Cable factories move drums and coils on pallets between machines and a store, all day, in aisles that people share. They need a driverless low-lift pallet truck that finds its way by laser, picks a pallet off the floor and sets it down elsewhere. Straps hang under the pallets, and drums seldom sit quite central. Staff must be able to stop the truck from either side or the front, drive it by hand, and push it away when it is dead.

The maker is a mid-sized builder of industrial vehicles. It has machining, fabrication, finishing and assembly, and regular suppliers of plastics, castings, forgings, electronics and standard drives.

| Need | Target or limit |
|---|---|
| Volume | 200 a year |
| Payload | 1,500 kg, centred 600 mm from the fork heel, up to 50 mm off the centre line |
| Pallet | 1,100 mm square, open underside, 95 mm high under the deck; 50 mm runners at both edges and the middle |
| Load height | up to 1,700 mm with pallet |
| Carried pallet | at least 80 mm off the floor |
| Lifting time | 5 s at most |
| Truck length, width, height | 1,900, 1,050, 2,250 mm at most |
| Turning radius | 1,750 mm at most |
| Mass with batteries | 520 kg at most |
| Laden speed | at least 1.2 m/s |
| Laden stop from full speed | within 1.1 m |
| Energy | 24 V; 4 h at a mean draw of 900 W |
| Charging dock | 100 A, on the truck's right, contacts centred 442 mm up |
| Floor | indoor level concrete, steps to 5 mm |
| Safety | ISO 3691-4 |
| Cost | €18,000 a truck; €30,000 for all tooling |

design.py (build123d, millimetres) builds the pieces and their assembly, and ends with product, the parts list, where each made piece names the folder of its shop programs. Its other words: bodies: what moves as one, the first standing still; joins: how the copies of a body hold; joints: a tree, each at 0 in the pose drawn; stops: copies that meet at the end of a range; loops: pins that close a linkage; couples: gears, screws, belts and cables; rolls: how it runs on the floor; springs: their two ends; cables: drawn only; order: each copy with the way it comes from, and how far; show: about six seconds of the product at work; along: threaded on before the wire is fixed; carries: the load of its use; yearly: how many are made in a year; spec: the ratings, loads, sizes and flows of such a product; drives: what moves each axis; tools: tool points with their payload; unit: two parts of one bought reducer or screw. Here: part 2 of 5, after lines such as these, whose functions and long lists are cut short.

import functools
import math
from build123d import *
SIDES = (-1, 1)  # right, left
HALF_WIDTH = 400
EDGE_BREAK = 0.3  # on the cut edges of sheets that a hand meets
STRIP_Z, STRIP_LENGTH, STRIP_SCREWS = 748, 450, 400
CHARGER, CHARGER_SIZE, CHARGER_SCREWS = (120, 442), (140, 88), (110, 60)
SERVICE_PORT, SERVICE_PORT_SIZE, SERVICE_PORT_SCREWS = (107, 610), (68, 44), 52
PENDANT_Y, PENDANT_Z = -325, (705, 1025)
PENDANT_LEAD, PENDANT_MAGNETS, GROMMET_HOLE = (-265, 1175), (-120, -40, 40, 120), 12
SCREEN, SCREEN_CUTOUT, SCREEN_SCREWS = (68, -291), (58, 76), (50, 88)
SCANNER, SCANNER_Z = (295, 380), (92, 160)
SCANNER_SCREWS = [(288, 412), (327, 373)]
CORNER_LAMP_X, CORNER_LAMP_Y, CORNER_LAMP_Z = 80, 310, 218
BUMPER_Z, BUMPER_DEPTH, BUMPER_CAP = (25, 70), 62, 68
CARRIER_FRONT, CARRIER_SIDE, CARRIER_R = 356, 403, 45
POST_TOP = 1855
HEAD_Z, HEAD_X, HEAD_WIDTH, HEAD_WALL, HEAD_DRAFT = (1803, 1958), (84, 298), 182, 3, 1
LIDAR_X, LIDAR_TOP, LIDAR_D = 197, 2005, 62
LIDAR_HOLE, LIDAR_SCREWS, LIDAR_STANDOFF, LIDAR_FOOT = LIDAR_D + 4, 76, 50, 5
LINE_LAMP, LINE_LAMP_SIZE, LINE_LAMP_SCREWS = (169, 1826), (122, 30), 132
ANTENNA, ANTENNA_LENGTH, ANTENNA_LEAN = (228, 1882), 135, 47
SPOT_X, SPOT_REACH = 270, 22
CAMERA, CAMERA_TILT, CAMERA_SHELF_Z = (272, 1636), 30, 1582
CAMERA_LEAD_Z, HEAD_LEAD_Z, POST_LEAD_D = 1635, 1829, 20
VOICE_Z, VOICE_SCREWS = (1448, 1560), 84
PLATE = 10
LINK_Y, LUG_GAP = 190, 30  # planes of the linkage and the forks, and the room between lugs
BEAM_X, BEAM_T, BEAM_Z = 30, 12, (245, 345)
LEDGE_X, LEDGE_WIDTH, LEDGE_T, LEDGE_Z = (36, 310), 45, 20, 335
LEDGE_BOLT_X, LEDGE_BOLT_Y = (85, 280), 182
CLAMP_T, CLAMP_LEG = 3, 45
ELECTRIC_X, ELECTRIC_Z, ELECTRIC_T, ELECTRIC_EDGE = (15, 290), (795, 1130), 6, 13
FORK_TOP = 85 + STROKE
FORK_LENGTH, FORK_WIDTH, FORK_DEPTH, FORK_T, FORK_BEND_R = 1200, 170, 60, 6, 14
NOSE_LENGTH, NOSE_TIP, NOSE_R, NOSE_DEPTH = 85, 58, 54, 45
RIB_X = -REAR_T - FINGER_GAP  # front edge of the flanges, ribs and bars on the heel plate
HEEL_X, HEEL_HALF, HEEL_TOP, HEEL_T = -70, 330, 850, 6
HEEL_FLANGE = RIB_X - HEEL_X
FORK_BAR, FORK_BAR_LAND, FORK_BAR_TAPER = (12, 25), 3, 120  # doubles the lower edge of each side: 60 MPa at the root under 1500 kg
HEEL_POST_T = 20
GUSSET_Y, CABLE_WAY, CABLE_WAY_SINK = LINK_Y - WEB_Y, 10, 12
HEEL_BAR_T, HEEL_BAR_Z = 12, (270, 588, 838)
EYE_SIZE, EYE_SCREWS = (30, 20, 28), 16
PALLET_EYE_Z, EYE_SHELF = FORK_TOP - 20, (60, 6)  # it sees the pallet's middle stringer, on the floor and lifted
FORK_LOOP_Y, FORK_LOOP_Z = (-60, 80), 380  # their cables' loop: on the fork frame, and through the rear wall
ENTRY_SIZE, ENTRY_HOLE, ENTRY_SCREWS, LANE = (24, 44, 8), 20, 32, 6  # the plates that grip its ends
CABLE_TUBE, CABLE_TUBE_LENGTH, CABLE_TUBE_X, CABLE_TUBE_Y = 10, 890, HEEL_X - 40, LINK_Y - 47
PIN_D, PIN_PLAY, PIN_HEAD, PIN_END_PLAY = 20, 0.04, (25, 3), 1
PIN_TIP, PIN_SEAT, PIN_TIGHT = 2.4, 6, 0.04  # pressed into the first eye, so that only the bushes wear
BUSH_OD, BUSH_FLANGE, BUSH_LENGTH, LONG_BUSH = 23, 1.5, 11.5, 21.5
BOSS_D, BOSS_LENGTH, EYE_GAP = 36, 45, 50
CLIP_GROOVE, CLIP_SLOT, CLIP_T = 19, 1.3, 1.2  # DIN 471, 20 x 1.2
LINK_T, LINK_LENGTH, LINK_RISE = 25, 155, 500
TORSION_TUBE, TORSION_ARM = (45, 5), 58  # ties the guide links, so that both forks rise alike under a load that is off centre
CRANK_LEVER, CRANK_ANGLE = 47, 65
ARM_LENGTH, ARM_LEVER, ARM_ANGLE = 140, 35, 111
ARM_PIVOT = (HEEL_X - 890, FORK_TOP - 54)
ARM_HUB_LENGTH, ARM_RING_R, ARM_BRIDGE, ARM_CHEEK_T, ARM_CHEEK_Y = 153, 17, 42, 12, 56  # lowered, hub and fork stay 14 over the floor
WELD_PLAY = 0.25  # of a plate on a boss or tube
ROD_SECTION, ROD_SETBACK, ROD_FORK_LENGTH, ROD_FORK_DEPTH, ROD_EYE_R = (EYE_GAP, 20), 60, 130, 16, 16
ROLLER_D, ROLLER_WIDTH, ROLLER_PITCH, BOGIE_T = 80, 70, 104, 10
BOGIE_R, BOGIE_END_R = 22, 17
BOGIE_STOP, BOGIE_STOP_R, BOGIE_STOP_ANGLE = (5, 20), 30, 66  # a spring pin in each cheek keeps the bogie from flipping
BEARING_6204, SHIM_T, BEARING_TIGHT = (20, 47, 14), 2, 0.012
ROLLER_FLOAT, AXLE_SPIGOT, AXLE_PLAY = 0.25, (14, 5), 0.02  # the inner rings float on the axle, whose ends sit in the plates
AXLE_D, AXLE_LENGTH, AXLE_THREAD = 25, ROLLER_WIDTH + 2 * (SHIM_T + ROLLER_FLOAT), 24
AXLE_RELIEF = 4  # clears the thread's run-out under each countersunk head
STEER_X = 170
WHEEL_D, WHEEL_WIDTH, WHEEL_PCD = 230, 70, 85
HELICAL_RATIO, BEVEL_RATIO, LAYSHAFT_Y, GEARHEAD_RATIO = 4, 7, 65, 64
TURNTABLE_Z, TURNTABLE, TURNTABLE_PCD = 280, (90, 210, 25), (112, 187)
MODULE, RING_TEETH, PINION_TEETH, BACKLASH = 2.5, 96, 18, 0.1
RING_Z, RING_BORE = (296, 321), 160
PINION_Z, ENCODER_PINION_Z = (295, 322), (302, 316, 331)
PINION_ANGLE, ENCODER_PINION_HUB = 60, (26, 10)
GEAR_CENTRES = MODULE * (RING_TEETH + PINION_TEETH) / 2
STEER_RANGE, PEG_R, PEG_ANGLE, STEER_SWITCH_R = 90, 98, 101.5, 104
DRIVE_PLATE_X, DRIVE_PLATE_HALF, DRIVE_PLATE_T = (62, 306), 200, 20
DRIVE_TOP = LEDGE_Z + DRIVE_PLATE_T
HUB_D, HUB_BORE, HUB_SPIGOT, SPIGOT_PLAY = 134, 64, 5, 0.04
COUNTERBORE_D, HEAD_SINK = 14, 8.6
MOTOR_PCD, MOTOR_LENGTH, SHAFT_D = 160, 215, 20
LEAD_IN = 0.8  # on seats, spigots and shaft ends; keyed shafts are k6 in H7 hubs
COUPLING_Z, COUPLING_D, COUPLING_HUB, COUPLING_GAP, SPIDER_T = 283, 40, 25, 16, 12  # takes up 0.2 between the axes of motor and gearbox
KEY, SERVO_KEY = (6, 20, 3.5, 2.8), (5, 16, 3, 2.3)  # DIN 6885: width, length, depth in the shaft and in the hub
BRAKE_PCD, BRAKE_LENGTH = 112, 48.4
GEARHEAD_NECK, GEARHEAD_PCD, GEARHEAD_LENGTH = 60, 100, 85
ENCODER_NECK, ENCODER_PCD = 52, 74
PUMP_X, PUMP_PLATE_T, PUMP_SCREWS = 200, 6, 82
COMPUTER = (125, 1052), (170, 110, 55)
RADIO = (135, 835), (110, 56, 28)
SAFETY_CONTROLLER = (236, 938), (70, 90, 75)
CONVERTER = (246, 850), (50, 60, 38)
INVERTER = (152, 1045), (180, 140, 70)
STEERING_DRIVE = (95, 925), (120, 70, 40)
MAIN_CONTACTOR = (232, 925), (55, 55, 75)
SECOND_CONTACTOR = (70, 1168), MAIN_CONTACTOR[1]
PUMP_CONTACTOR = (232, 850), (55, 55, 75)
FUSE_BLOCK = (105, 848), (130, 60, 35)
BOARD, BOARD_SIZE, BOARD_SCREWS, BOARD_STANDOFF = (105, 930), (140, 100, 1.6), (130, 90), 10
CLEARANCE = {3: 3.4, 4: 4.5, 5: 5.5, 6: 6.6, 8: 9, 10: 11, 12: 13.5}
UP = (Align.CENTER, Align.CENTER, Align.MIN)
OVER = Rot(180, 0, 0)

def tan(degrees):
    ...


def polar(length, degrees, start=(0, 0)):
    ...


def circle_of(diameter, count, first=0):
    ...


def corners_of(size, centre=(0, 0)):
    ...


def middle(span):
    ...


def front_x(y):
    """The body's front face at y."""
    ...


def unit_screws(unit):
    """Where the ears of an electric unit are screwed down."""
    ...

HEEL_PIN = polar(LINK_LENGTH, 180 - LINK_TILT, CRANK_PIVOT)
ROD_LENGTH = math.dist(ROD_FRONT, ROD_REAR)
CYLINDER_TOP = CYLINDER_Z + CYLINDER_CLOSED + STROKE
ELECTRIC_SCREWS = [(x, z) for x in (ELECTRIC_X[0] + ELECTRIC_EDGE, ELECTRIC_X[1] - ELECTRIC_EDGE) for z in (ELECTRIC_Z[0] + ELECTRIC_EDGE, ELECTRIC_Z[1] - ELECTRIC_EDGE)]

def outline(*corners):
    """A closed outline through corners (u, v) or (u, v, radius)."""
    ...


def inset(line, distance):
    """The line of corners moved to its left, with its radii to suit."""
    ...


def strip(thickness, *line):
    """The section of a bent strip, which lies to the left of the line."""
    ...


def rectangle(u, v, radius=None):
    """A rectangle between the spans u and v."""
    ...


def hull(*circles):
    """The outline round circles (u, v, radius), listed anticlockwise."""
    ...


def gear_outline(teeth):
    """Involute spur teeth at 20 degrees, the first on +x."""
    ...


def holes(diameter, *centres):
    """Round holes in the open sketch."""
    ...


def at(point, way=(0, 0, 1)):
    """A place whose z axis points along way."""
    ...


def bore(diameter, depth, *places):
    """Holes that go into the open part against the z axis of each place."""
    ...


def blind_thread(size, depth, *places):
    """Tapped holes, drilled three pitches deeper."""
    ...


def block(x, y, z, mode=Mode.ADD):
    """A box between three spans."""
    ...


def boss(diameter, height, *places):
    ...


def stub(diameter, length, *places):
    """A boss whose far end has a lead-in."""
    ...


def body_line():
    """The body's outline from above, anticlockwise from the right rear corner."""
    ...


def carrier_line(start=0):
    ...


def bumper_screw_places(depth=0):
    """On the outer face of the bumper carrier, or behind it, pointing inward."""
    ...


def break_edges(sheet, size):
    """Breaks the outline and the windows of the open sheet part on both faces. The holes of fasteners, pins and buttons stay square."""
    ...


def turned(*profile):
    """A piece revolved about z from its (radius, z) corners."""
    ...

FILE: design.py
def electric_plate(*units, board=False):
    with BuildPart() as plate:
        with BuildSketch():
            add(rectangle(ELECTRIC_X, ELECTRIC_Z, 8))
            if SECOND_CONTACTOR in units:
                x, z = SECOND_CONTACTOR[0]
                add(rectangle((ELECTRIC_X[0], 2 * x - ELECTRIC_X[0]), (ELECTRIC_Z[1] - 20, z + 34), 8))
            holes(CLEARANCE[6], *ELECTRIC_SCREWS)
            holes(4, *[spot for unit in units for spot in unit_screws(unit)])
            if board:
                holes(3, *corners_of(BOARD_SCREWS, BOARD))
        extrude(amount=ELECTRIC_T / 2, both=True)
    return plate.part


CONTROL_UNITS = (COMPUTER, RADIO, SAFETY_CONTROLLER, CONVERTER)
POWER_UNITS = (INVERTER, STEERING_DRIVE, MAIN_CONTACTOR, SECOND_CONTACTOR, PUMP_CONTACTOR, FUSE_BLOCK)


def make_control_plate():
    return electric_plate(*CONTROL_UNITS, board=True)


def make_power_plate():
    return electric_plate(*POWER_UNITS)


def make_io_board():
    with BuildPart() as board:
        with BuildSketch():
            RectangleRounded(*BOARD_SIZE[:2], 3)
            holes(3.2, *corners_of(BOARD_SCREWS))
        extrude(amount=BOARD_SIZE[2])
    return board.part


def ledge_bolts():
    return [(x, s * LEDGE_BOLT_Y) for x in LEDGE_BOLT_X for s in SIDES]


def make_pump_plate():
    with BuildPart() as plate:
        with BuildSketch():
            add(rectangle((DRIVE_PLATE_X[0], DRIVE_PLATE_X[1] - 6), (-DRIVE_PLATE_HALF, DRIVE_PLATE_HALF), 10))
            holes(CLEARANCE[12], *ledge_bolts())
            holes(CLEARANCE[10], *[(PUMP_X + s * PUMP_SCREWS / 2, 0) for s in SIDES])
        extrude(amount=PUMP_PLATE_T)
    return plate.part


# ---------------------------------------------------------------- fork frame

FORK_BODY = FORK_LENGTH - NOSE_LENGTH
EYE_X = 23 - NOSE_LENGTH  # tip sensor, from the root of the nose
EYE_DROP = 19  # its lens, under the face that it is screwed to


def make_fork(edge_break=EDGE_BREAK):
    """The origin lies on top of the heel."""
    half, (pivot, drop) = FORK_WIDTH / 2, (ARM_PIVOT[0] - HEEL_X, ARM_PIVOT[1] - FORK_TOP)
    belly, rollers = drop - ARM_RING_R, pivot - ARM_LENGTH
    with BuildPart() as fork:
        with BuildSketch(Plane.YZ):
            add(strip(FORK_T, (half, belly), (half, 0, FORK_BEND_R + FORK_T), (-half, 0, FORK_BEND_R + FORK_T), (-half, belly)))
        extrude(amount=-FORK_BODY)
        with BuildSketch(Plane.XZ):  # the sides deepen at the roller arm's pin, and rise to the nose
            add(outline((0, 0), (-FORK_BODY, 0), (-FORK_BODY, -NOSE_DEPTH), (pivot - 110, -FORK_DEPTH), (pivot - 30, belly), (pivot + 30, belly), (pivot + 130, -FORK_DEPTH), (0, -FORK_DEPTH)))
            holes(PIN_D, (pivot, drop))
        extrude(amount=half, both=True, mode=Mode.INTERSECT)
        with BuildSketch():  # openings over the rollers and the rod's eye
            add(rectangle((rollers - 72, rollers + 82), (-40, 40), 8))
            add(rectangle((pivot - 44, pivot + 40), (-43, 43), 8))
        extrude(amount=-FORK_T, mode=Mode.SUBTRACT)
        break_edges(fork, edge_break)
    return fork.part


def make_fork_bar(edge_break=EDGE_BREAK):
    """It runs from the heel nearly to the roller arm, and tapers toward the fork's neutral axis."""
    end, low = ARM_PIVOT[0] - HEEL_X + 45, FORK_BAR_LAND - FORK_DEPTH
    high = low + FORK_BAR[1]
    with BuildPart() as bar:
        with BuildSketch(Plane.XZ):
            add(outline((0, low), (0, high), (end, high), (end, high - 10), (end + FORK_BAR_TAPER, low)))
        extrude(amount=FORK_BAR[0] / 2, both=True)
        break_edges(bar, edge_break)
    return bar.part


def nose_line():
    return [(0, FORK_WIDTH / 2), (-NOSE_LENGTH, NOSE_TIP, NOSE_R), (-NOSE_LENGTH, -NOSE_TIP, NOSE_R), (0, -FORK_WIDTH / 2)]


def make_nose_plate():
    with BuildPart() as nose:
        with BuildSketch():
            add(outline(*nose_line()))
        extrude(amount=-FORK_T)
        with Locations(*[(EYE_X + s * EYE_SCREWS / 2, 0) for s in SIDES]):
            CounterSinkHole(CLEARANCE[4] / 2, 2.24 * 4 / 2, counter_sink_angle=90)
    return nose.part


def make_nose_band():
    root, *tip, _ = nose_line()
    taper = math.degrees(math.atan2(root[1] - NOSE_TIP, NOSE_LENGTH))
    x, y = polar(FORK_T * tan(taper), 180 + taper, root)  # its square ends leave a vee for the weld
    with BuildPart() as band:
        with BuildSketch(Plane.XY.offset(-FORK_T)):
            add(strip(FORK_T, (x, y), *tip, (x, -y)))
        extrude(amount=FORK_T - NOSE_DEPTH)
        bore(12, FORK_T, at((-NOSE_LENGTH, 0, -FORK_T - EYE_DROP), (-1, 0, 0)))
    return band.part


def make_heel_plate(edge_break=EDGE_BREAK):
    low = FORK_TOP - FORK_DEPTH
    with BuildPart() as heel:
        with BuildSketch(Plane.XY.offset(low)):
            add(strip(HEEL_T, (HEEL_FLANGE, HEEL_HALF), (0, HEEL_HALF, HEEL_T + 8), (0, -HEEL_HALF, HEEL_T + 8), (HEEL_FLANGE, -HEEL_HALF)))
        extrude(amount=HEEL_TOP - low)
        with BuildSketch(Plane.YZ):  # ways for the rods and cables, and the pallet sensor's eye
            for s in SIDES:
                add(rectangle((s * LINK_Y - 56, s * LINK_Y + 56), (0, FORK_TOP - FORK_T - 1), 4))
            with Locations((0, PALLET_EYE_Z)):
                Circle(8)
        extrude(amount=HEEL_T, mode=Mode.SUBTRACT)
        break_edges(heel, edge_break)
    return heel.part


def make_heel_rib():
    back, (x, z) = HEEL_X + HEEL_T, HEEL_PIN
    with BuildPart() as rib:
        with BuildSketch(Plane.XZ):
            add(outline((back, z - 15), (x - 24, z - 15, 20), (x - 10, z - 18, 20), (x + 22, z - 18, 20), (x + 22, z + 12, 16), (RIB_X, z + 36, 20), (RIB_X, z + LINK_RISE - 38, 20),
                        (x + 20, z + LINK_RISE - 13, 18), (x + 20, z + LINK_RISE + 13, 18), (RIB_X, z + LINK_RISE + 38, 20), (RIB_X, HEEL_TOP), (back, HEEL_TOP)))
            holes(PIN_D, (x, z), (x, z + LINK_RISE))
        extrude(amount=PLATE / 2, both=True)
    return rib.part


RIB_PAD = 30, (EYE_GAP - LUG_GAP) / 2


def make_rib_pad():
    """It narrows the gap between two ribs to the guide link's width."""
    return ring(PIN_D, *RIB_PAD)


BAR_X = middle((HEEL_X + HEEL_T, RIB_X))
FORK_LEAD_Z = FORK_TOP - FORK_T - CABLE_TUBE / 2


def heel_stiffener(top):
    """It stands in line with a fork's side and its bar, and takes its moment up the heel plate."""
    with BuildPart() as bar:
        block((HEEL_X + HEEL_T, RIB_X), (-HEEL_POST_T / 2, HEEL_POST_T / 2), (FORK_TOP - FORK_DEPTH, top))
    return bar.part


def make_heel_post():
    return heel_stiffener(HEEL_BAR_Z[1])


def make_heel_gusset():
    """It runs unbroken from the fork's inner side to the bars that carry the cylinder's lugs."""
    with BuildPart() as gusset:
        add(heel_stiffener(HEEL_TOP))
        with Locations(*[across((BAR_X, FORK_LEAD_Z), s * HEEL_POST_T / 2, s) for s in SIDES]):
            CounterSinkHole(CABLE_WAY / 2, CABLE_WAY_SINK / 2, HEEL_POST_T / 2, 90)
    return gusset.part


def make_cable_tube():
    with BuildPart() as tube:
        with BuildSketch(Plane.YZ):
            RectangleRounded(CABLE_TUBE, CABLE_TUBE, 1.5)
            RectangleRounded(CABLE_TUBE - 2, CABLE_TUBE - 2, 0.5, mode=Mode.SUBTRACT)
        extrude(amount=-CABLE_TUBE_LENGTH)
    return tube.part


def make_heel_bar():
    half = GUSSET_Y - HEEL_POST_T / 2
    with BuildPart() as bar:
        with BuildSketch():
            add(rectangle((HEEL_X + HEEL_T, RIB_X), (-half, half)))
        extrude(amount=HEEL_BAR_T)
    return bar.part


def make_sensor_bar():
    with BuildPart() as bar:
        add(make_heel_bar())
        bore(ENTRY_HOLE, HEEL_BAR_T, (BAR_X, FORK_LOOP_Y[0], HEEL_BAR_T))  # cable way
        bore(4, HEEL_BAR_T, *[(BAR_X, FORK_LOOP_Y[0] + s * ENTRY_SCREWS / 2, HEEL_BAR_T) for s in SIDES])
    return bar.part


def make_eye_shelf():
    """The pallet sensor stands on z = 0."""
    width, thickness = EYE_SHELF
    with BuildPart() as shelf:
        with BuildSketch():
            add(outline((HEEL_X + HEEL_T, -width / 2), (RIB_X, -width / 2, 6), (RIB_X, width / 2, 6), (HEEL_X + HEEL_T, width / 2)))
            holes(CLEARANCE[4], *[(BAR_X + s * EYE_SCREWS / 2, 0) for s in SIDES])
        extrude(amount=-thickness)
    return shelf.part


def make_cylinder_lug():
    back, low, high = HEEL_X + HEEL_T, HEEL_BAR_Z[1] + HEEL_BAR_T, HEEL_BAR_Z[2]
    with BuildPart() as lug:
        with BuildSketch(Plane.XZ):
            add(outline((back, low), (RIB_X, low), (RIB_X, CYLINDER_TOP - 45, 20), (2, CYLINDER_TOP - 23, 10), (BEAM_X + 23, CYLINDER_TOP - 23, 22),
                        (BEAM_X + 23, CYLINDER_TOP + 24, 22), (RIB_X, high), (back, high)))
            holes(PIN_D, (BEAM_X, CYLINDER_TOP))
        extrude(amount=PLATE / 2, both=True)
    return lug.part


# ---------------------------------------------------------------- lift linkage


def make_bell_crank():
    """The origin is its pin in the fork frame; the chassis pin lies on +x."""
    eye = polar(CRANK_LEVER, -CRANK_ANGLE)
    with BuildPart() as crank:
        with BuildSketch(Plane.XZ):
            add(hull((0, 0, 25), (*eye, 25), (LINK_LENGTH, 0, 24)))
            holes(BOSS_D + WELD_PLAY, (0, 0), eye)
            holes(BUSH_OD, (LINK_LENGTH, 0))
        extrude(amount=LINK_T / 2, both=True)
    return crank.part


def make_guide_link():
    tube = (LINK_LENGTH - TORSION_ARM, 0)
    with BuildPart() as link:
        with BuildSketch(Plane.XZ):
            add(hull((0, 0, 23), (*tube, 31), (LINK_LENGTH, 0, 23), (*tube, 31)))
            holes(BUSH_OD, (0, 0), (LINK_LENGTH, 0))
            holes(TORSION_TUBE[0] + WELD_PLAY, tube)
        extrude(amount=LINK_T / 2, both=True)
    return link.part


TORSION_LENGTH = 2 * LINK_Y + LINK_T - 12  # it ends inside each link, and is welded there and on the inner faces


def make_torsion_tube():
    diameter, wall = TORSION_TUBE
    with BuildPart() as tube:
        Cylinder(diameter / 2, TORSION_LENGTH)
        Hole(diameter / 2 - wall)
    return tube.part


ROD_BAR = round(ROD_LENGTH - 2 * ROD_SETBACK)


def make_push_rod():
    with BuildPart() as rod:
        Box(ROD_BAR, *ROD_SECTION)
    return rod.part


def make_rod_fork():
    with BuildPart() as fork:
        with BuildSketch(Plane.XZ) as shape:
            Circle(ROD_EYE_R)
            Rectangle(ROD_FORK_LENGTH, ROD_FORK_DEPTH, align=(Align.MIN, Align.CENTER))
            fillet([v for v in shape.vertices() if 1 < v.X < ROD_EYE_R], 14)
            holes(PIN_D, (0, 0))
        extrude(amount=PLATE / 2, both=True)
    return fork.part


def make_eye_boss():
    inner, outer, half = BUSH_OD / 2, BOSS_D / 2, BOSS_LENGTH / 2
    return turned((inner + 0.5, -half), (outer, -half), (outer, half), (inner + 0.5, half), (inner, half - 0.5), (inner, 0.5 - half))


ARM_EYE, ARM_STOP = polar(ARM_LEVER, -ARM_ANGLE), polar(BOGIE_STOP_R, 180 + BOGIE_STOP_ANGLE, (ARM_LENGTH, 0))
ARM_BORES = [((0, 0), BUSH_OD, ARM_HUB_LENGTH), (ARM_EYE, BUSH_OD, BOSS_LENGTH), ((ARM_LENGTH, 0), PIN_D, 2 * ARM_CHEEK_Y + ARM_CHEEK_T)]


def bogie_room(reach):
    """Between the cheeks, seen from above."""
    half = ARM_CHEEK_Y - ARM_CHEEK_T / 2
    return outline((ARM_BRIDGE, -half, 6), (reach, -half), (reach, half), (ARM_BRIDGE, half, 6))


def arm_casting():
    """Hub, lever, bridge and cheeks in one piece. The origin is the arm's pivot; the bogie pin lies on +x."""
    with BuildPart() as arm:
        with BuildSketch(Plane.XZ):
            add(hull((0, 0, ARM_RING_R), (*ARM_STOP, 8), (ARM_LENGTH, 0, 20)))
        extrude(amount=BOGIE_GRIP / 2, both=True)
        extrude(bogie_room(2 * ARM_LENGTH), amount=ARM_LENGTH, both=True, mode=Mode.SUBTRACT)
        with BuildSketch(Plane.XZ):
            add(hull((0, 0, ARM_RING_R - 3), (*ARM_EYE, ARM_RING_R), (ARM_BRIDGE - 14, -4, 10)))
        extrude(amount=BOSS_LENGTH / 2, both=True)
        fillet(arm.edges(Select.NEW), 2)
        with BuildSketch(Plane.XZ):
            Circle(ARM_RING_R - 1)
        extrude(amount=ARM_HUB_LENGTH / 2, both=True)
        fillet(arm.edges(Select.NEW), 0.8)
    return arm.part


def make_roller_arm():
    with BuildPart() as arm:
        add(arm_casting())
        for spot, diameter, length in ARM_BORES:
            for s in SIDES:
                with Locations(across(spot, s * length / 2, s)):
                    CounterSinkHole(diameter / 2, diameter / 2 + 0.5, length / 2, 90)
        bore(BOGIE_STOP[0], ARM_HUB_LENGTH, across(ARM_STOP, ARM_HUB_LENGTH / 2))
    return arm.part


def make_bogie_plate():
    """Its inner face lies at z = 0."""
    with BuildPart() as plate:
        with BuildSketch():
            add(hull((-ROLLER_PITCH / 2, 0, BOGIE_END_R), (0, 0, BOGIE_R)))
            add(hull((0, 0, BOGIE_R), (ROLLER_PITCH / 2, 0, BOGIE_END_R)))
            holes(BUSH_OD, (0, 0))
        extrude(amount=BOGIE_T)
        with Locations(*[(s * ROLLER_PITCH / 2, 0, BOGIE_T) for s in SIDES]):
            CounterSinkHole(AXLE_SPIGOT[0] / 2, 2.24 * 8 / 2, counter_sink_angle=90)
    return plate.part


BEARING_SEAT = ROLLER_WIDTH / 2 - BEARING_6204[2]


def axle_end():
    """One end's (radius, z) corners: shoulder, journal (g6), and the spigot that sits in the bogie plate."""
    half, seat, shoulder = AXLE_LENGTH / 2, (BEARING_6204[0] - AXLE_PLAY) / 2, BEARING_SEAT - ROLLER_FLOAT
    spigot, tip = (AXLE_SPIGOT[0] - AXLE_PLAY) / 2, half + AXLE_SPIGOT[1]
    return [(AXLE_D / 2, shoulder), (seat, shoulder), (seat, half - 0.5), (seat - 0.5, half), (spigot, half), (spigot, tip - 0.5), (spigot - 0.5, tip)]


def make_roller_axle():
    end = axle_end()
    tip = end[-1][1]
    mouths = [at((0, 0, s * tip), (0, 0, s)) for s in SIDES]
    with BuildPart() as axle:
        add(turned((0, -tip), *[(r, -z) for r, z in reversed(end)], *end, (0, tip)))
        blind_thread(8, AXLE_THREAD, *mouths)
        bore(CLEARANCE[8], AXLE_RELIEF, *mouths)
    return axle.part


LINK_GRIP, EYE_GRIP, BOGIE_GRIP = LUG_GAP + 2 * PLATE, EYE_GAP + 2 * PLATE, 2 * ARM_CHEEK_Y + ARM_CHEEK_T


def pin(grip):
    """A headed pin with a circlip groove. The head stands on z = 0."""
    shank, groove, (head_d, head) = (PIN_D - PIN_PLAY) / 2, grip + PIN_END_PLAY, PIN_HEAD
    seat, tip = (PIN_D + PIN_TIGHT) / 2, groove + CLIP_SLOT + PIN_TIP
    return turned((0, head), (head_d / 2 - 0.5, head), (head_d / 2, head - 0.5), (head_d / 2, 0), (seat, 0), (seat, 1 - PIN_SEAT), (shank, -PIN_SEAT), (shank, -groove),
                  (CLIP_GROOVE / 2, -groove), (CLIP_GROOVE / 2, -groove - CLIP_SLOT), (shank, -groove - CLIP_SLOT), (shank, 0.8 - tip), (shank - 0.8, -tip), (0, -tip))


def make_link_pin():
    return pin(LINK_GRIP)


def make_eye_pin():
    return pin(EYE_GRIP)


def make_arm_pin():
    return pin(FORK_WIDTH)


def make_bogie_pin():
    return pin(BOGIE_GRIP)


# ---------------------------------------------------------------- steering

GEARHEAD_AT, ENCODER_AT = (polar(GEAR_CENTRES, s * PINION_ANGLE) for s in (1, -1))
GEARHEAD_SCREWS = [polar(GEARHEAD_PCD / 2, PINION_ANGLE + 45 + 90 * k, GEARHEAD_AT) for k in range(4)]
ENCODER_SCREWS = [polar(ENCODER_PCD / 2, -PINION_ANGLE + s * 90, ENCODER_AT) for s in SIDES]
INNER_SCREWS, OUTER_SCREWS, MOTOR_SCREWS = circle_of(TURNTABLE_PCD[0], 12, 15), circle_of(TURNTABLE_PCD[1], 12, 15), circle_of(MOTOR_PCD, 4, 45)
JACKING_HOLES = circle_of(TURNTABLE_PCD[1], 3, 60)
DRIVE_SEATS = [("Turntable", TURNTABLE[0], (0, 0)), ("Gearhead", GEARHEAD_NECK, GEARHEAD_AT), ("Encoder", ENCODER_NECK, ENCODER_AT)]
STOP_PEGS = [polar(PEG_R, s * PEG_ANGLE) for s in SIDES]
TURNTABLE_TOP = TURNTABLE_Z + TURNTABLE[2]


def make_drive_plate():
    """The steering axis is z, the underside lies at z = 0."""
    with BuildPart() as plate:
        with BuildSketch():
            add(rectangle([x - STEER_X for x in DRIVE_PLATE_X], (-DRIVE_PLATE_HALF, DRIVE_PLATE_HALF), 12))
            holes(CLEARANCE[12], *[(x - STEER_X, y) for x, y in ledge_bolts()])
            holes(8, *MOTOR_SCREWS)
            holes(6, *GEARHEAD_SCREWS, *ENCODER_SCREWS)
            holes(10, *STOP_PEGS)
            holes(12, (STEER_SWITCH_R, 0))
        extrude(amount=DRIVE_PLATE_T)
        for _, diameter, spot in DRIVE_SEATS:
            with Locations((*spot, DRIVE_PLATE_T)):
                CounterSinkHole(diameter / 2, diameter / 2 + LEAD_IN, counter_sink_angle=90)
        with Locations(*[(*spot, DRIVE_PLATE_T) for spot in INNER_SCREWS]):
            CounterBoreHole(CLEARANCE[8] / 2, COUNTERBORE_D / 2, HEAD_SINK)
    return plate.part


def make_turntable_hub():
    spigot, height, inner = (TURNTABLE[0] - SPIGOT_PLAY) / 2, LEDGE_Z - TURNTABLE_TOP, HUB_BORE / 2
    low, high = -HUB_SPIGOT, height + HUB_SPIGOT
    with BuildPart() as hub:
        add(turned((inner, low), (spigot - 0.8, low), (spigot, low + 0.8), (spigot, 0), (HUB_D / 2, 0), (HUB_D / 2, height), (spigot, height), (spigot, high - 0.8), (spigot - 0.8, high), (inner, high)))
        bore(CLEARANCE[8], height, *[(*spot, height) for spot in INNER_SCREWS])
    return hub.part


def make_ring_gear():
    height = RING_Z[1] - RING_Z[0]
    with BuildPart() as gear:
        extrude(gear_outline(RING_TEETH), amount=height, dir=(0, 0, 1))
        bore(RING_BORE, height, (0, 0, height))
        bore(TURNTABLE[1], TURNTABLE_TOP - RING_Z[0], at((0, 0, 0), (0, 0, -1)))
        with Locations(*[(*spot, height) for spot in OUTER_SCREWS]):
            CounterBoreHole(CLEARANCE[8] / 2, COUNTERBORE_D / 2, HEAD_SINK)
        bore(10, height, (PEG_R, 0, height))
        bore(6, height, *[(*spot, height) for spot in JACKING_HOLES])
    return gear.part


KEYWAY = SHAFT_D / 2 + KEY[3]


def make_steering_pinion():
    height = PINION_Z[1] - PINION_Z[0]
    with BuildPart() as pinion:
        extrude(gear_outline(PINION_TEETH), amount=height, dir=(0, 0, 1))
        with Locations((0, 0, height)):
            CounterSinkHole(SHAFT_D / 2, SHAFT_D / 2 + LEAD_IN, counter_sink_angle=90)
        block((0, KEYWAY), (-KEY[0] / 2, KEY[0] / 2), (0, height), Mode.SUBTRACT)
    return pinion.part


def make_encoder_pinion():
    teeth, height = (z - ENCODER_PINION_Z[0] for z in ENCODER_PINION_Z[1:])
    hub, shaft = ENCODER_PINION_HUB
    with BuildPart() as pinion:
        extrude(gear_outline(PINION_TEETH), amount=teeth, dir=(0, 0, 1))
        boss(hub, height, (0, 0, 0))
        bore(shaft, height, (0, 0, height))
        bore(4, hub / 2, at((hub / 2, 0, height - 6), (1, 0, 0)))  # set screw
    return pinion.part


# ---------------------------------------------------------------- bought units on the outside


def bumper_length(path):
    """The rubber profile of the safety edge, swept along the carrier's face."""
    height = BUMPER_Z[1] - BUMPER_Z[0]
    with BuildPart() as edge:
        with BuildSketch(Plane((path[0][0], path[0][1], middle(BUMPER_Z)), (0, -1, 0), (-1, 0, 0))):
            add(outline((0, -height / 2), (BUMPER_DEPTH, -height / 2, 20), (BUMPER_DEPTH, height / 2, 20), (0, height / 2)))
        with BuildLine(Plane.XY.offset(middle(BUMPER_Z))):
            FilletPolyline(*[c[:2] for c in path], radius=CARRIER_R) if len(path) > 2 else Line(*path)
        sweep()
    return edge.part


def make_safety_edge():
    with BuildPart() as edge:
        add(bumper_length(carrier_line(BUMPER_CAP)))
        bore(6, 14, *bumper_screw_places())
    return edge.part


def make_safety_edge_cap():
    return bumper_length([(0, 0), (BUMPER_CAP, 0)])


def make_scanner():
    low, high = SCANNER_Z
    with BuildPart() as scanner:
        boss(92, high - low - 32, (0, 0, low + 32))
        chamfer(scanner.edges().sort_by(Axis.Z)[0], 4)
        boss(6, 2, *[at((*polar(45, angle), low + 42), (*polar(1, angle), 0)) for angle in (0, 60)])  # status lamps
        bore(5, 10, *[(x - SCANNER[0], y - SCANNER[1], high) for x, y in SCANNER_SCREWS])
    return scanner.part


def make_scanner_window():
    with BuildPart() as window:
        with Locations((0, 0, SCANNER_Z[0])):
            Cone(33, 41, 32, align=UP)
        fillet(window.edges().sort_by(Axis.Z)[0], 4)
    return window.part


def make_corner_lamp():
    line = [(CORNER_LAMP_X, -HALF_WIDTH), body_line()[1], (front_x(CORNER_LAMP_Y), -CORNER_LAMP_Y)]
    with BuildPart() as lamp:
        with BuildSketch():
            add(strip(5, *inset(line, -5)))
        extrude(amount=6, both=True)
    return lamp.part


def make_corner_indicator():
    with BuildPart() as lamp:
        Box(20, 18, 9, align=UP)
        fillet(lamp.edges().filter_by(Axis.Z) + lamp.edges().group_by(Axis.Z)[-1], 3)
    return lamp.part


def make_light_strip():
    with BuildPart() as lamp:
        with BuildSketch():
            SlotOverall(STRIP_LENGTH, 24, rotation=90)
        extrude(amount=13)
        fillet(lamp.edges().group_by(Axis.Z)[-1], 6)
        bore(4, 9, *[at((0, s * STRIP_SCREWS / 2, 0), (0, 0, -1)) for s in SIDES])
    return lamp.part


def charging_contacts():
    """Two bars for the current, and between them two pads for the charger's signals."""
    return [(0, s * 27) for s in SIDES], [(s * 34, 0) for s in SIDES]


def make_charging_block():
    bars, pads = charging_contacts()
    with BuildPart() as plate:
        with BuildSketch():
            RectangleRounded(*CHARGER_SIZE, 22)
        extrude(amount=12)
        chamfer(plate.edges().group_by(Axis.Z)[-1], 4)
        block((-43, 43), (-23, 23), (-20, 0))  # terminal box
        with BuildSketch(Plane.XY.offset(12)):
            with Locations(*bars):
                RectangleRounded(100, 16, 4)
            with Locations(*pads):
                RectangleRounded(40, 14, 4)
        extrude(amount=-2, mode=Mode.SUBTRACT)
        bore(4, 9, *[at((*spot, 0), (0, 0, -1)) for spot in corners_of(CHARGER_SCREWS)])
    return plate.part


def contact(length, width):
    with BuildPart() as bar:
        with BuildSketch():
            RectangleRounded(length, width, 4)
        extrude(amount=3)
    return bar.part


def make_charging_bar():
    return contact(100, 16)


def make_charging_pad():
    return contact(40, 14)


def make_service_port():
    with BuildPart() as port:
        with BuildSketch():
            RectangleRounded(*SERVICE_PORT_SIZE, 4)
        extrude(amount=11)
        chamfer(port.edges().group_by(Axis.Z)[-1], 1.5)
        with BuildSketch(Plane.XY.offset(11)):  # seam of the flap
            RectangleRounded(56, 32, 3)
            RectangleRounded(54, 30, 2, mode=Mode.SUBTRACT)
        extrude(amount=-1, mode=Mode.SUBTRACT)
        boss(23, 20, (0, 0, -20))
        bore(4, 9, *[at((s * SERVICE_PORT_SCREWS / 2, 0, 0), (0, 0, -1)) for s in SIDES])
    return port.part


PENDANT_SIZE = (66, PENDANT_Z[1] - PENDANT_Z[0], 50)
PENDANT_BUTTON_Y = [20 - 48 * k for k in range(4)]


def make_pendant():
    width, length, depth = PENDANT_SIZE
    with BuildPart() as case:
        Box(width, length, depth, align=UP)
        fillet(case.edges(), 8)
        with Locations(*[(s * width / 2, y, 18) for s in SIDES for y in (-140, -50, 40, 130)]):  # lugs of the case screws
            Cylinder(6, 16)
        with Locations((0, 0, 27)):  # seam between the halves
            Box(width + 2, length + 2, 1, mode=Mode.SUBTRACT)
            Box(width - 8, length - 8, 1)
        bore(20.1, 5, *[at((0, y, 0), (0, 0, -1)) for y in PENDANT_MAGNETS])
    return case.part


def make_magnet():
    with BuildPart() as magnet:
        Cylinder(10, 5, align=UP)
        chamfer(magnet.edges().filter_by(GeomType.CIRCLE), 0.2)
    return magnet.part


def make_pendant_boot():
    with BuildPart() as boot:
        Cone(17, 12, 112, align=UP)
        fillet(boot.edges().sort_by(Axis.Z)[-1], 4)
    return boot.part


def make_pendant_button():
    with BuildPart() as button:
        Cylinder(13, 5, align=UP)
        fillet(button.edges().sort_by(Axis.Z)[-1], 3)
    return button.part


def make_stop_body():
    with BuildPart() as body:
        Cylinder(29.5 / 2, 11, align=UP)
        fillet(body.edges().sort_by(Axis.Z)[-1], 1.2)
        boss(22, 13, (0, 0, -13))
        bore(18, 6, (0, 0, 11))
    return body.part


def make_stop_head():
    with BuildPart() as head:
        boss(40, 19, (0, 0, 20))
        fillet(head.edges().sort_by(Axis.Z)[-1], 9.5)
        fillet(head.edges().sort_by(Axis.Z)[0], 1.5)
        boss(18, 10, (0, 0, 10))
    return head.part


def make_stop_contacts():
    with BuildPart() as contacts:
        block((-15, 15), (-15, 15), (-19, -13))
        for s in SIDES:
            block((s * 0.15, s * 10), (-19, 19), (-47, -19))
    return contacts.part


def make_panel_nut():
    with BuildPart() as ring:
        with BuildSketch():
            Circle(29 / 2)
            holes(3, *circle_of(29, 12))
            holes(22, (0, 0))
        extrude(amount=6)
    return ring.part


def make_push_button():
    with BuildPart() as button:
        Cylinder(12.5, 3, align=UP)
        chamfer(button.edges().sort_by(Axis.Z)[-1], 1.5)
        boss(17, 6, (0, 0, 0))
        boss(22, 16, (0, 0, -16))
        boss(18, 20, (0, 0, -36))
    return button.part


def make_key_switch():
    with BuildPart() as switch:
        add(make_push_button())
        boss(20, 12, (0, 0, 0))
    return switch.part


def make_key():
    with BuildPart() as key:
        with BuildSketch(Plane.XZ):
            add(outline((-4, 12), (4, 12), (4, 18), (13, 22), (13, 44, 8), (-13, 44, 8), (-13, 22), (-4, 18)))
            holes(5, (0, 37))
        extrude(amount=2, both=True)
    return key.part


def make_screen():
    with BuildPart() as screen:
        with BuildSketch():
            RectangleRounded(70, 100, 8)
            holes(CLEARANCE[4], *corners_of(SCREEN_SCREWS))
        extrude(amount=4)
        with BuildSketch():
            RectangleRounded(SCREEN_CUTOUT[0] - 1, SCREEN_CUTOUT[1] - 1, 5)
        extrude(amount=-32)
        block((-27, 27), (-36, 36), (3, 4), Mode.SUBTRACT)
    return screen.part


def make_screen_glass():
    with BuildPart() as glass:
        block((-27, 27), (-36, 36), (3, 3.8))
    return glass.part


LIDAR_Z = POST_TOP + PLATE + LIDAR_STANDOFF
HEAD_STANDOFF = HEAD_Z[1] - HEAD_WALL - LIDAR_Z - LIDAR_FOOT


def make_lidar():
    with BuildPart() as lidar:
        with BuildSketch():
            RectangleRounded(LIDAR_SCREWS + 14, LIDAR_SCREWS + 14, 6)
            holes(CLEARANCE[5], *corners_of((LIDAR_SCREWS, LIDAR_SCREWS)))
        extrude(amount=LIDAR_FOOT)
        boss(76, 36, (0, 0, 0))
        boss(LIDAR_D, HEAD_Z[1] + 8 - LIDAR_Z, (0, 0, 0))
    return lidar.part


def make_lidar_window():
    with BuildPart() as window:
        boss(LIDAR_D, LIDAR_TOP - HEAD_Z[1] - 8, (0, 0, HEAD_Z[1] + 8 - LIDAR_Z))
        fillet(window.edges().sort_by(Axis.Z)[-1], 4)
    return window.part


def make_line_lamp():
    with BuildPart() as lamp:
        with BuildSketch():
            RectangleRounded(LINE_LAMP_SCREWS + 12, 16, 5)
            holes(CLEARANCE[4], *[(s * LINE_LAMP_SCREWS / 2, 0) for s in SIDES])
        extrude(amount=3)
        with BuildSketch():
            RectangleRounded(*LINE_LAMP_SIZE, 6)
        extrude(amount=14)
    return lamp.part


def make_line_lamp_lens():
    with BuildPart() as lens:
        with BuildSketch(Plane.XY.offset(14)):
            RectangleRounded(LINE_LAMP_SIZE[0] - 4, LINE_LAMP_SIZE[1] - 4, 8)
        extrude(amount=8)
        fillet(lens.edges().group_by(Axis.Z)[-1], 6)
    return lens.part

def make_antenna():
    with BuildPart() as antenna:
        boss(8, 10, (0, 0, -10))
        boss(14, 20, (0, 0, 0))
        fillet(antenna.edges().sort_by(Axis.Z)[-1], 3)
        with Locations(at((0, 0, 12), (0, 1, 0))):
            Cone(5, 3.5, ANTENNA_LENGTH, align=UP)
        fillet(antenna.edges().sort_by(Axis.Y)[-1], 2)
    return antenna.part


def make_spot_lamp():
    with BuildPart() as lamp:
        boss(12, 14, (0, 0, -14))
        extrude(hull((0, 0, 13), (SPOT_REACH, 0, 20)), amount=10)
    return lamp.part


def make_spot_lens():
    with BuildPart() as lens:
        boss(38, 24, (SPOT_REACH, 0, 10))
        fillet(lens.edges().sort_by(Axis.Z)[-1], 16)
    return lens.part


def make_camera():
    stand = CAMERA[1] - CAMERA_SHELF_Z - CLAMP_T
    with BuildPart() as camera:
        with Locations(Location((0, 0, stand), (0, CAMERA_TILT, 0))):
            Box(46, 84, 52)
        fillet(camera.edges(), 5)
        block((-10, 10), (-22, 22), (0, 9))  # foot and stem
        block((-7, 7), (-7, 7), (0, stand))
        bore(18, 2, *[Location((0, 0, stand), (0, CAMERA_TILT, 0)) * at((23, y, 0), (1, 0, 0)) for y in (-26, 0, 26)])  # lenses
        bore(4, 8, *[at((0, s * 14, 0), (0, 0, -1)) for s in SIDES])
    return camera.part


def make_voice_unit():
    half = (VOICE_Z[1] - VOICE_Z[0]) / 2
    with BuildPart() as unit:
        with BuildSketch(Plane.YZ):
            add(outline((-half, 0), (half, 0), (half, 54, 5), (-half, 40, 5)))
        extrude(amount=50, both=True)
        with Locations(*[(0, 8 * k, 47 + k) for k in range(-3, 4)]):  # sound slots
            Box(70, 3, 8, mode=Mode.SUBTRACT)
        screws = [(0, s * VOICE_SCREWS / 2) for s in SIDES]
        bore(CLEARANCE[4], 60, *[(*spot, 60) for spot in screws])
        bore(9, 54, *[(*spot, 60) for spot in screws])
        bore(POST_LEAD_D + 7, 3, at((0, 0, 0), (0, 0, -1)))  # cable entry
    return unit.part


PALLET_SIZE, PALLET_DECK, PALLET_OPENING = 1100, 20, 95


def make_pallet():
    half = PALLET_SIZE / 2
    with BuildPart() as pallet:
        for y in (25 - half, 0, half - 25):  # stringers
            block((-half, half), (y - 25, y + 25), (-PALLET_OPENING, 0))
        with GridLocations((PALLET_SIZE - 95) / 6, 0, 7, 1):
            Box(95, PALLET_SIZE, PALLET_DECK, align=UP)
    return pallet.part


# ---------------------------------------------------------------- bought units inside


def keyway(low, high, shaft=SHAFT_D, key=KEY):
    """The groove in a hub, on +x."""
    block((0, shaft / 2 + key[3]), (-key[0] / 2, key[0] / 2), (low, high), Mode.SUBTRACT)


def key_place(z, shaft=SHAFT_D, key=KEY):
    return Location(Plane((shaft / 2 - key[2], 0, z), (0, 0, 1), (1, 0, 0)))


def key_seat(z, shaft=SHAFT_D, key=KEY):
    with BuildSketch(Plane(key_place(z, shaft, key))) as slot:
        SlotOverall(key[1], key[0])
    extrude(slot.sketch, amount=key[0], mode=Mode.SUBTRACT)


def parallel_key(width, length, *_):
    with BuildPart() as key:
        with BuildSketch():
            SlotOverall(length, width)
        extrude(amount=width)
        chamfer(key.faces().sort_by(Axis.Z)[0].edges() + key.faces().sort_by(Axis.Z)[-1].edges(), 0.3)
    return key.part


def along_axle(y, way=1):
    return at((0, y, WHEEL_D / 2), (0, way, 0))


def make_gearbox():
    """Helical stage under the flange, bevel stage beside the wheel. The origin lies on the floor."""
    beside = WHEEL_WIDTH / 2 + 7
    with BuildPart() as case:
        boss(TURNTABLE[1] + 14, 22, (0, 0, TURNTABLE_Z - 18))
        extrude(Pos(0, 0, WHEEL_D + 8) * hull((0, 0, 62), (0, LAYSHAFT_Y, 58)), amount=TURNTABLE_Z - 18 - WHEEL_D - 8)
        with BuildSketch(Plane.XY.offset(WHEEL_D / 2)):
            add(rectangle((-46, 46), (beside, 100), 16))
        extrude(amount=WHEEL_D / 2 + 8)
        boss(140, 100 - beside, along_axle(beside))
        boss(84, beside - 10, along_axle(10))
        with Locations(along_axle(100)):  # bevel cover
            Cone(60, 40, 14, align=UP)
        bore(TURNTABLE[1], 4, (0, 0, TURNTABLE_Z + 4))
        bore(156, 2, (0, 0, TURNTABLE_Z))
        bore(8, 18, *[(*spot, TURNTABLE_Z) for spot in OUTER_SCREWS])
        bore(40.1, 22.1, (0, 0, TURNTABLE_Z))
        bore(48.2, 6.2, (0, 0, TURNTABLE_Z - 13.9))
        bore(2 * HELICAL_R + 2, 16, (0, 0, HELICAL_Z + 15))
        bore(2 * HELICAL_R * HELICAL_RATIO + 2, 14.2, (0, LAYSHAFT_Y, HELICAL_Z + 14.1))
        bore(2 * BEVEL_R + 0.1, HELICAL_Z - BEVEL_Z + 1, (0, LAYSHAFT_Y, HELICAL_Z))
        bore(45.1, 81.1, along_axle(10, -1))
        bore(2 * BEVEL_R * BEVEL_RATIO + 2, 10.2, along_axle(CROWN_Y - 0.1, -1))
    return case.part


COUPLING_TOP = COUPLING_Z + 2 * COUPLING_HUB + COUPLING_GAP
GEARBOX_KEY_Z, MOTOR_KEY_Z, BRAKE_Z = COUPLING_Z + 12, COUPLING_TOP - 12, DRIVE_TOP + MOTOR_LENGTH
HELICAL_Z, HELICAL_R, BEVEL_R = WHEEL_D + 14, LAYSHAFT_Y / (1 + HELICAL_RATIO), 9
BEVEL_Z, CROWN_Y = WHEEL_D / 2 + 45, LAYSHAFT_Y + BEVEL_R + 0.5


def make_gearbox_input():
    with BuildPart() as pinion:
        boss(2 * HELICAL_R - 1, 14, (0, 0, HELICAL_Z))
        boss(40, 20, (0, 0, TURNTABLE_Z - 22))
        boss(48, 6, (0, 0, TURNTABLE_Z - 20))
        boss(28, COUPLING_Z - TURNTABLE_Z + 2, (0, 0, TURNTABLE_Z - 2))
        stub(SHAFT_D, COUPLING_HUB - 1, (0, 0, COUPLING_Z))
        key_seat(GEARBOX_KEY_Z)
    return pinion.part


COUPLING_SET_SCREW = at((0, SHAFT_D / 2 + 8, 12), (0, 1, 0))


def coupling_sectors(inside, *angles):
    """Sectors of 30 degrees, out to the coupling's rim."""
    with BuildSketch() as sectors:
        for angle in angles:
            Polygon((0, 0), polar(COUPLING_D, angle - 15), polar(COUPLING_D, angle + 15), align=None)
        Circle(COUPLING_D / 2, mode=Mode.INTERSECT)
        holes(inside, (0, 0))
    return sectors.sketch


def make_coupling_hub():
    with BuildPart() as hub:
        boss(COUPLING_D, COUPLING_HUB, (0, 0, 0))
        extrude(Pos(0, 0, COUPLING_HUB) * coupling_sectors(SHAFT_D + 2, 30, 150, 270), amount=(COUPLING_GAP + SPIDER_T) / 2, dir=(0, 0, 1))
        chamfer(hub.edges().group_by(Axis.Z)[-1].filter_by(GeomType.LINE), LEAD_IN)
        with Locations(OVER):
            CounterSinkHole(SHAFT_D / 2, SHAFT_D / 2 + LEAD_IN, COUPLING_HUB, 90)
        keyway(0, COUPLING_HUB)
        bore(4, COUPLING_D / 2, COUPLING_SET_SCREW * Pos(0, 0, 2))
    return hub.part


def make_coupling_spider():  # its legs are squeezed between the claws; drawn as it sits
    with BuildPart() as spider:
        extrude(coupling_sectors(SHAFT_D - 2, *range(0, 360, 60)), amount=SPIDER_T, dir=(0, 0, 1))
        add(ring(SHAFT_D - 4, SHAFT_D + 1, SPIDER_T))
    return spider.part


def make_gearbox_layshaft():
    """The helical wheel on top, the bevel pinion below."""
    with BuildPart() as shaft:
        boss(2 * HELICAL_R * HELICAL_RATIO, 13.8, (0, 0, HELICAL_Z))
        boss(2 * BEVEL_R, HELICAL_Z - BEVEL_Z, (0, 0, BEVEL_Z))
    return shaft.part


def wheel_bolt_places(y):
    return [at((x, y, WHEEL_D / 2 + z), (0, -1, 0)) for x, z in circle_of(WHEEL_PCD, 5, 90)]


def make_gearbox_output():
    with BuildPart() as shaft:
        boss(60, 12, along_axle(-18))
        boss(110, 15, along_axle(-6))
        boss(45, 82, along_axle(9))
        boss(2 * BEVEL_R * BEVEL_RATIO, 10, along_axle(CROWN_Y))
        bore(10, 15, *wheel_bolt_places(-6))
    return shaft.part


def make_wheel_centre():
    with BuildPart() as centre:
        boss(170, WHEEL_WIDTH, along_axle(-WHEEL_WIDTH / 2))
        bore(148, WHEEL_WIDTH / 2 - 18, along_axle(-WHEEL_WIDTH / 2, -1))
        bore(148, WHEEL_WIDTH / 2 + 6, along_axle(WHEEL_WIDTH / 2))
        bore(60.05, 12, along_axle(-6))
        bore(CLEARANCE[10], 12, *wheel_bolt_places(-18))
    return centre.part


def make_drive_tyre():
    with BuildPart() as tyre:
        boss(WHEEL_D, WHEEL_WIDTH, along_axle(-WHEEL_WIDTH / 2))
        fillet(tyre.edges().filter_by(GeomType.CIRCLE), 6)
        bore(170, WHEEL_WIDTH, along_axle(WHEEL_WIDTH / 2))
    return tyre.part


def turntable_track():
    """The rollers' V between the rings, as (radius, z)."""
    pitch, reach, mid = 147.5 / 2, 7, TURNTABLE[2] / 2
    return [(pitch, 0), (pitch, mid - reach), (pitch + reach, mid), (pitch, mid + reach), (pitch, TURNTABLE[2])]


def make_turntable_outer_ring():
    outer, width = TURNTABLE[1] / 2, TURNTABLE[2]
    with BuildPart() as ring:
        add(turned(*[(r + 0.1, z) for r, z in turntable_track()], (outer - 1, width), (outer, width - 1), (outer, 1), (outer - 1, 0)))
        bore(CLEARANCE[8], width, *[(*spot, width) for spot in OUTER_SCREWS])
    return ring.part


def make_turntable_inner_ring():
    inner, width = TURNTABLE[0] / 2, TURNTABLE[2]
    with BuildPart() as ring:
        add(turned(*turntable_track(), (inner + 1, width), (inner, width - 1), (inner, 1), (inner + 1, 0)))
        bore(8, width, *[(*spot, width) for spot in INNER_SCREWS])
    return ring.part


BRAKE_SCREWS, ENCODER_ARM_SCREWS = circle_of(BRAKE_PCD, 3, 90), circle_of(72, 2)


def make_traction_motor():
    """Stator and case. The flange's face lies at z = 0."""
    with BuildPart() as motor:
        stub(TURNTABLE[0] - 0.03, 4, OVER)
        boss(MOTOR_PCD + 20, 12, (0, 0, 0))
        boss(140, MOTOR_LENGTH, (0, 0, 0))
        block((-35, 35), (60, 100), (MOTOR_LENGTH - 65, MOTOR_LENGTH - 10))  # terminal box
        bore(CLEARANCE[8], 12, *[(*spot, 12) for spot in MOTOR_SCREWS])
        bore(6, 15, *[(*spot, MOTOR_LENGTH) for spot in BRAKE_SCREWS])
        bore(SHAFT_D + 0.1, MOTOR_LENGTH + 4, (0, 0, MOTOR_LENGTH))
        bore(30.1, MOTOR_LENGTH - 39.8, (0, 0, MOTOR_LENGTH - 19.9))
        bore(80.8, 130, (0, 0, MOTOR_LENGTH / 2 + 65))
    return motor.part


def make_traction_rotor():
    with BuildPart() as rotor:
        stub(SHAFT_D, DRIVE_TOP - COUPLING_TOP + COUPLING_HUB - 1, OVER)
        stub(SHAFT_D, MOTOR_LENGTH + 26, (0, 0, 0))
        boss(30, MOTOR_LENGTH - 40, (0, 0, 20))
        boss(80, 120, (0, 0, MOTOR_LENGTH / 2 - 60))
        stub(12, BRAKE_LENGTH + 40, (0, 0, MOTOR_LENGTH))
        key_seat(MOTOR_KEY_Z - DRIVE_TOP)
        key_seat(MOTOR_LENGTH + 12)
    return rotor.part


BRAKE_PORT = at((0, -78, 34), (0, -1, 0))


def make_brake():
    with BuildPart() as brake:
        boss(128, BRAKE_LENGTH - 16.2, (0, 0, 16.2))  # coil body
        chamfer(brake.edges().sort_by(Axis.Z)[-1], 1.3)
        boss(127, 7, (0, 0, 9.1))  # armature
        boss(10, 17, *[(*spot, 0) for spot in BRAKE_SCREWS])
        boss(17, 18, BRAKE_PORT * OVER)  # G1/8 port of the piston that adds to the springs
        with BuildSketch(Plane.XY.offset(BRAKE_LENGTH)):  # release screws, to push a dead truck
            with Locations(*circle_of(90, 2, 135)):
                RegularPolygon(5, 6, major_radius=False)
        extrude(amount=6)
        bore(35, BRAKE_LENGTH, (0, 0, BRAKE_LENGTH))
        bore(6.4, BRAKE_LENGTH, *[(*spot, BRAKE_LENGTH) for spot in BRAKE_SCREWS])
        bore(4, 10, *[(*spot, BRAKE_LENGTH) for spot in ENCODER_ARM_SCREWS])
    return brake.part


def make_brake_disc():
    with BuildPart() as disc:
        boss(100, 8.9, (0, 0, 0.1))
        boss(34, 24, (0, 0, 0.1))
        bore(SHAFT_D, 25, (0, 0, 25))
        keyway(0, 25)
    return disc.part


def make_traction_encoder():
    with BuildPart() as encoder:
        with BuildSketch():
            SlotOverall(84, 14)
            holes(CLEARANCE[4], *ENCODER_ARM_SCREWS)
        extrude(amount=2)
        boss(58, 30, (0, 0, 0))
        bore(20.1, 30, (0, 0, 30))
        bore(26.2, 6.2, (0, 0, 16.1))
    return encoder.part


ENCODER_SET_SCREW = at((14, 0, 36), (1, 0, 0))


def make_traction_encoder_hub():
    with BuildPart() as hub:
        boss(20, 31, (0, 0, 0))
        boss(26, 6, (0, 0, 10))
        boss(28, 10, (0, 0, 31))  # collar with the set screw
        bore(12, 41, (0, 0, 41))
        bore(4, 9, ENCODER_SET_SCREW)
    return hub.part


SERVO_SIZE, SERVO_LENGTH, SERVO_PCD, PINION_KEY_Z = 60, 105, 70, middle(PINION_Z) - DRIVE_TOP
NECK_DROP, SERVO_SHAFT, SERVO_KEY_Z = DRIVE_PLATE_T + 2, 14, -17


def make_gearhead():
    """The flange's face lies at z = 0."""
    with BuildPart() as head:
        with BuildSketch():
            RectangleRounded(90, 90, 8)
            holes(CLEARANCE[6], *circle_of(GEARHEAD_PCD, 4, 45))
        extrude(amount=8)
        boss(80, GEARHEAD_LENGTH - 20, (0, 0, 0))
        with BuildSketch(Plane.XY.offset(GEARHEAD_LENGTH)):
            RectangleRounded(64, 64, 6)
        extrude(amount=-20)
        stub(GEARHEAD_NECK - 0.03, NECK_DROP, OVER)
        bore(25.1, NECK_DROP + 20.1, (0, 0, 20.1))
        bore(50.2, 10.2, (0, 0, 20.1))
        bore(24.1, 40.1, (0, 0, GEARHEAD_LENGTH))
        bore(13, GEARHEAD_LENGTH - 20, (0, 0, GEARHEAD_LENGTH))
        bore(30.2, 6.2, (0, 0, GEARHEAD_LENGTH - 29.9))
        bore(50, 3.5, (0, 0, GEARHEAD_LENGTH))
        bore(4, 12, *[(*spot, GEARHEAD_LENGTH) for spot in circle_of(SERVO_PCD, 4, 45)])
    return head.part


def make_gearhead_output():
    tip, shoulder = PINION_Z[0] + 0.5 - DRIVE_TOP, PINION_Z[1] - DRIVE_TOP
    with BuildPart() as shaft:
        stub(SHAFT_D, -tip, OVER)
        boss(25, 20 - shoulder, (0, 0, shoulder))
        boss(50, 10, (0, 0, 10))
        key_seat(PINION_KEY_Z)
        bore(6, 18, at((0, 0, tip), (0, 0, -1)))
    return shaft.part


def make_gearhead_sun():
    with BuildPart() as sun:
        boss(24, 35, (0, 0, GEARHEAD_LENGTH - 40))
        boss(30, 6, (0, 0, GEARHEAD_LENGTH - 36))
        boss(12, GEARHEAD_LENGTH - 60.5, (0, 0, 20.5))
        bore(SERVO_SHAFT, 24, (0, 0, GEARHEAD_LENGTH - 5))
        keyway(GEARHEAD_LENGTH - 29, GEARHEAD_LENGTH, SERVO_SHAFT, SERVO_KEY)
    return sun.part


def make_steering_motor():
    with BuildPart() as motor:
        with BuildSketch():
            RectangleRounded(SERVO_SIZE, SERVO_SIZE, 3)
        extrude(amount=SERVO_LENGTH)
        screws = circle_of(SERVO_PCD, 4, 45)
        with Locations(*[(x * 1.1, y * 1.1, 7) for x, y in screws]):  # corners cleared for the screws
            Box(14, 14, SERVO_LENGTH, align=UP, mode=Mode.SUBTRACT)
        bore(CLEARANCE[4], 7, *[(*spot, 7) for spot in screws])
        stub(49.97, 3, OVER)
        bore(14.1, 83.1, (0, 0, 80.1))
        bore(30.6, 45.2, (0, 0, 65.1))
    return motor.part


def make_steering_rotor():
    with BuildPart() as rotor:
        stub(SERVO_SHAFT, 107, Pos(0, 0, 80) * OVER)
        boss(30, 45, (0, 0, 20))
        key_seat(SERVO_KEY_Z, SERVO_SHAFT, SERVO_KEY)
    return rotor.part


def make_steering_encoder():
    with BuildPart() as encoder:
        with BuildSketch():
            SlotOverall(ENCODER_PCD + 14, 20, rotation=90)
            holes(CLEARANCE[6], *circle_of(ENCODER_PCD, 2, 90))
        extrude(amount=8)
        boss(58, 56, (0, 0, 0))
        stub(ENCODER_NECK - 0.03, NECK_DROP, OVER)
        bore(10.1, NECK_DROP + 10.1, (0, 0, 10.1))
        bore(16.2, 6.2, (0, 0, 10.1))
    return encoder.part


def make_steering_encoder_shaft():
    tip = ENCODER_PINION_Z[0] + 2 - DRIVE_TOP
    with BuildPart() as shaft:
        stub(10, 10 - tip, Pos(0, 0, 10) * OVER)
        boss(16, 6, (0, 0, 4))
        block((4.5, 5), (-5, 5), (tip, ENCODER_PINION_Z[2] - DRIVE_TOP), Mode.SUBTRACT)  # flat
    return shaft.part


CYLINDER_EYE, CYLINDER_NECK, CYLINDER_BASE, PISTON = 29, 24, 42, 32
CYLINDER_PORT = (0, -45, CYLINDER_BASE + 4)


def cylinder_eye(z, way):
    with BuildPart() as eye:
        with BuildSketch(Plane.XZ):
            with Locations((0, z)):
                Circle(20)
            add(rectangle((-16, 16), (z, z + way * CYLINDER_NECK)))
            holes(PIN_D + 0.05, (0, z))
        extrude(amount=CYLINDER_EYE / 2, both=True)
    return eye.part
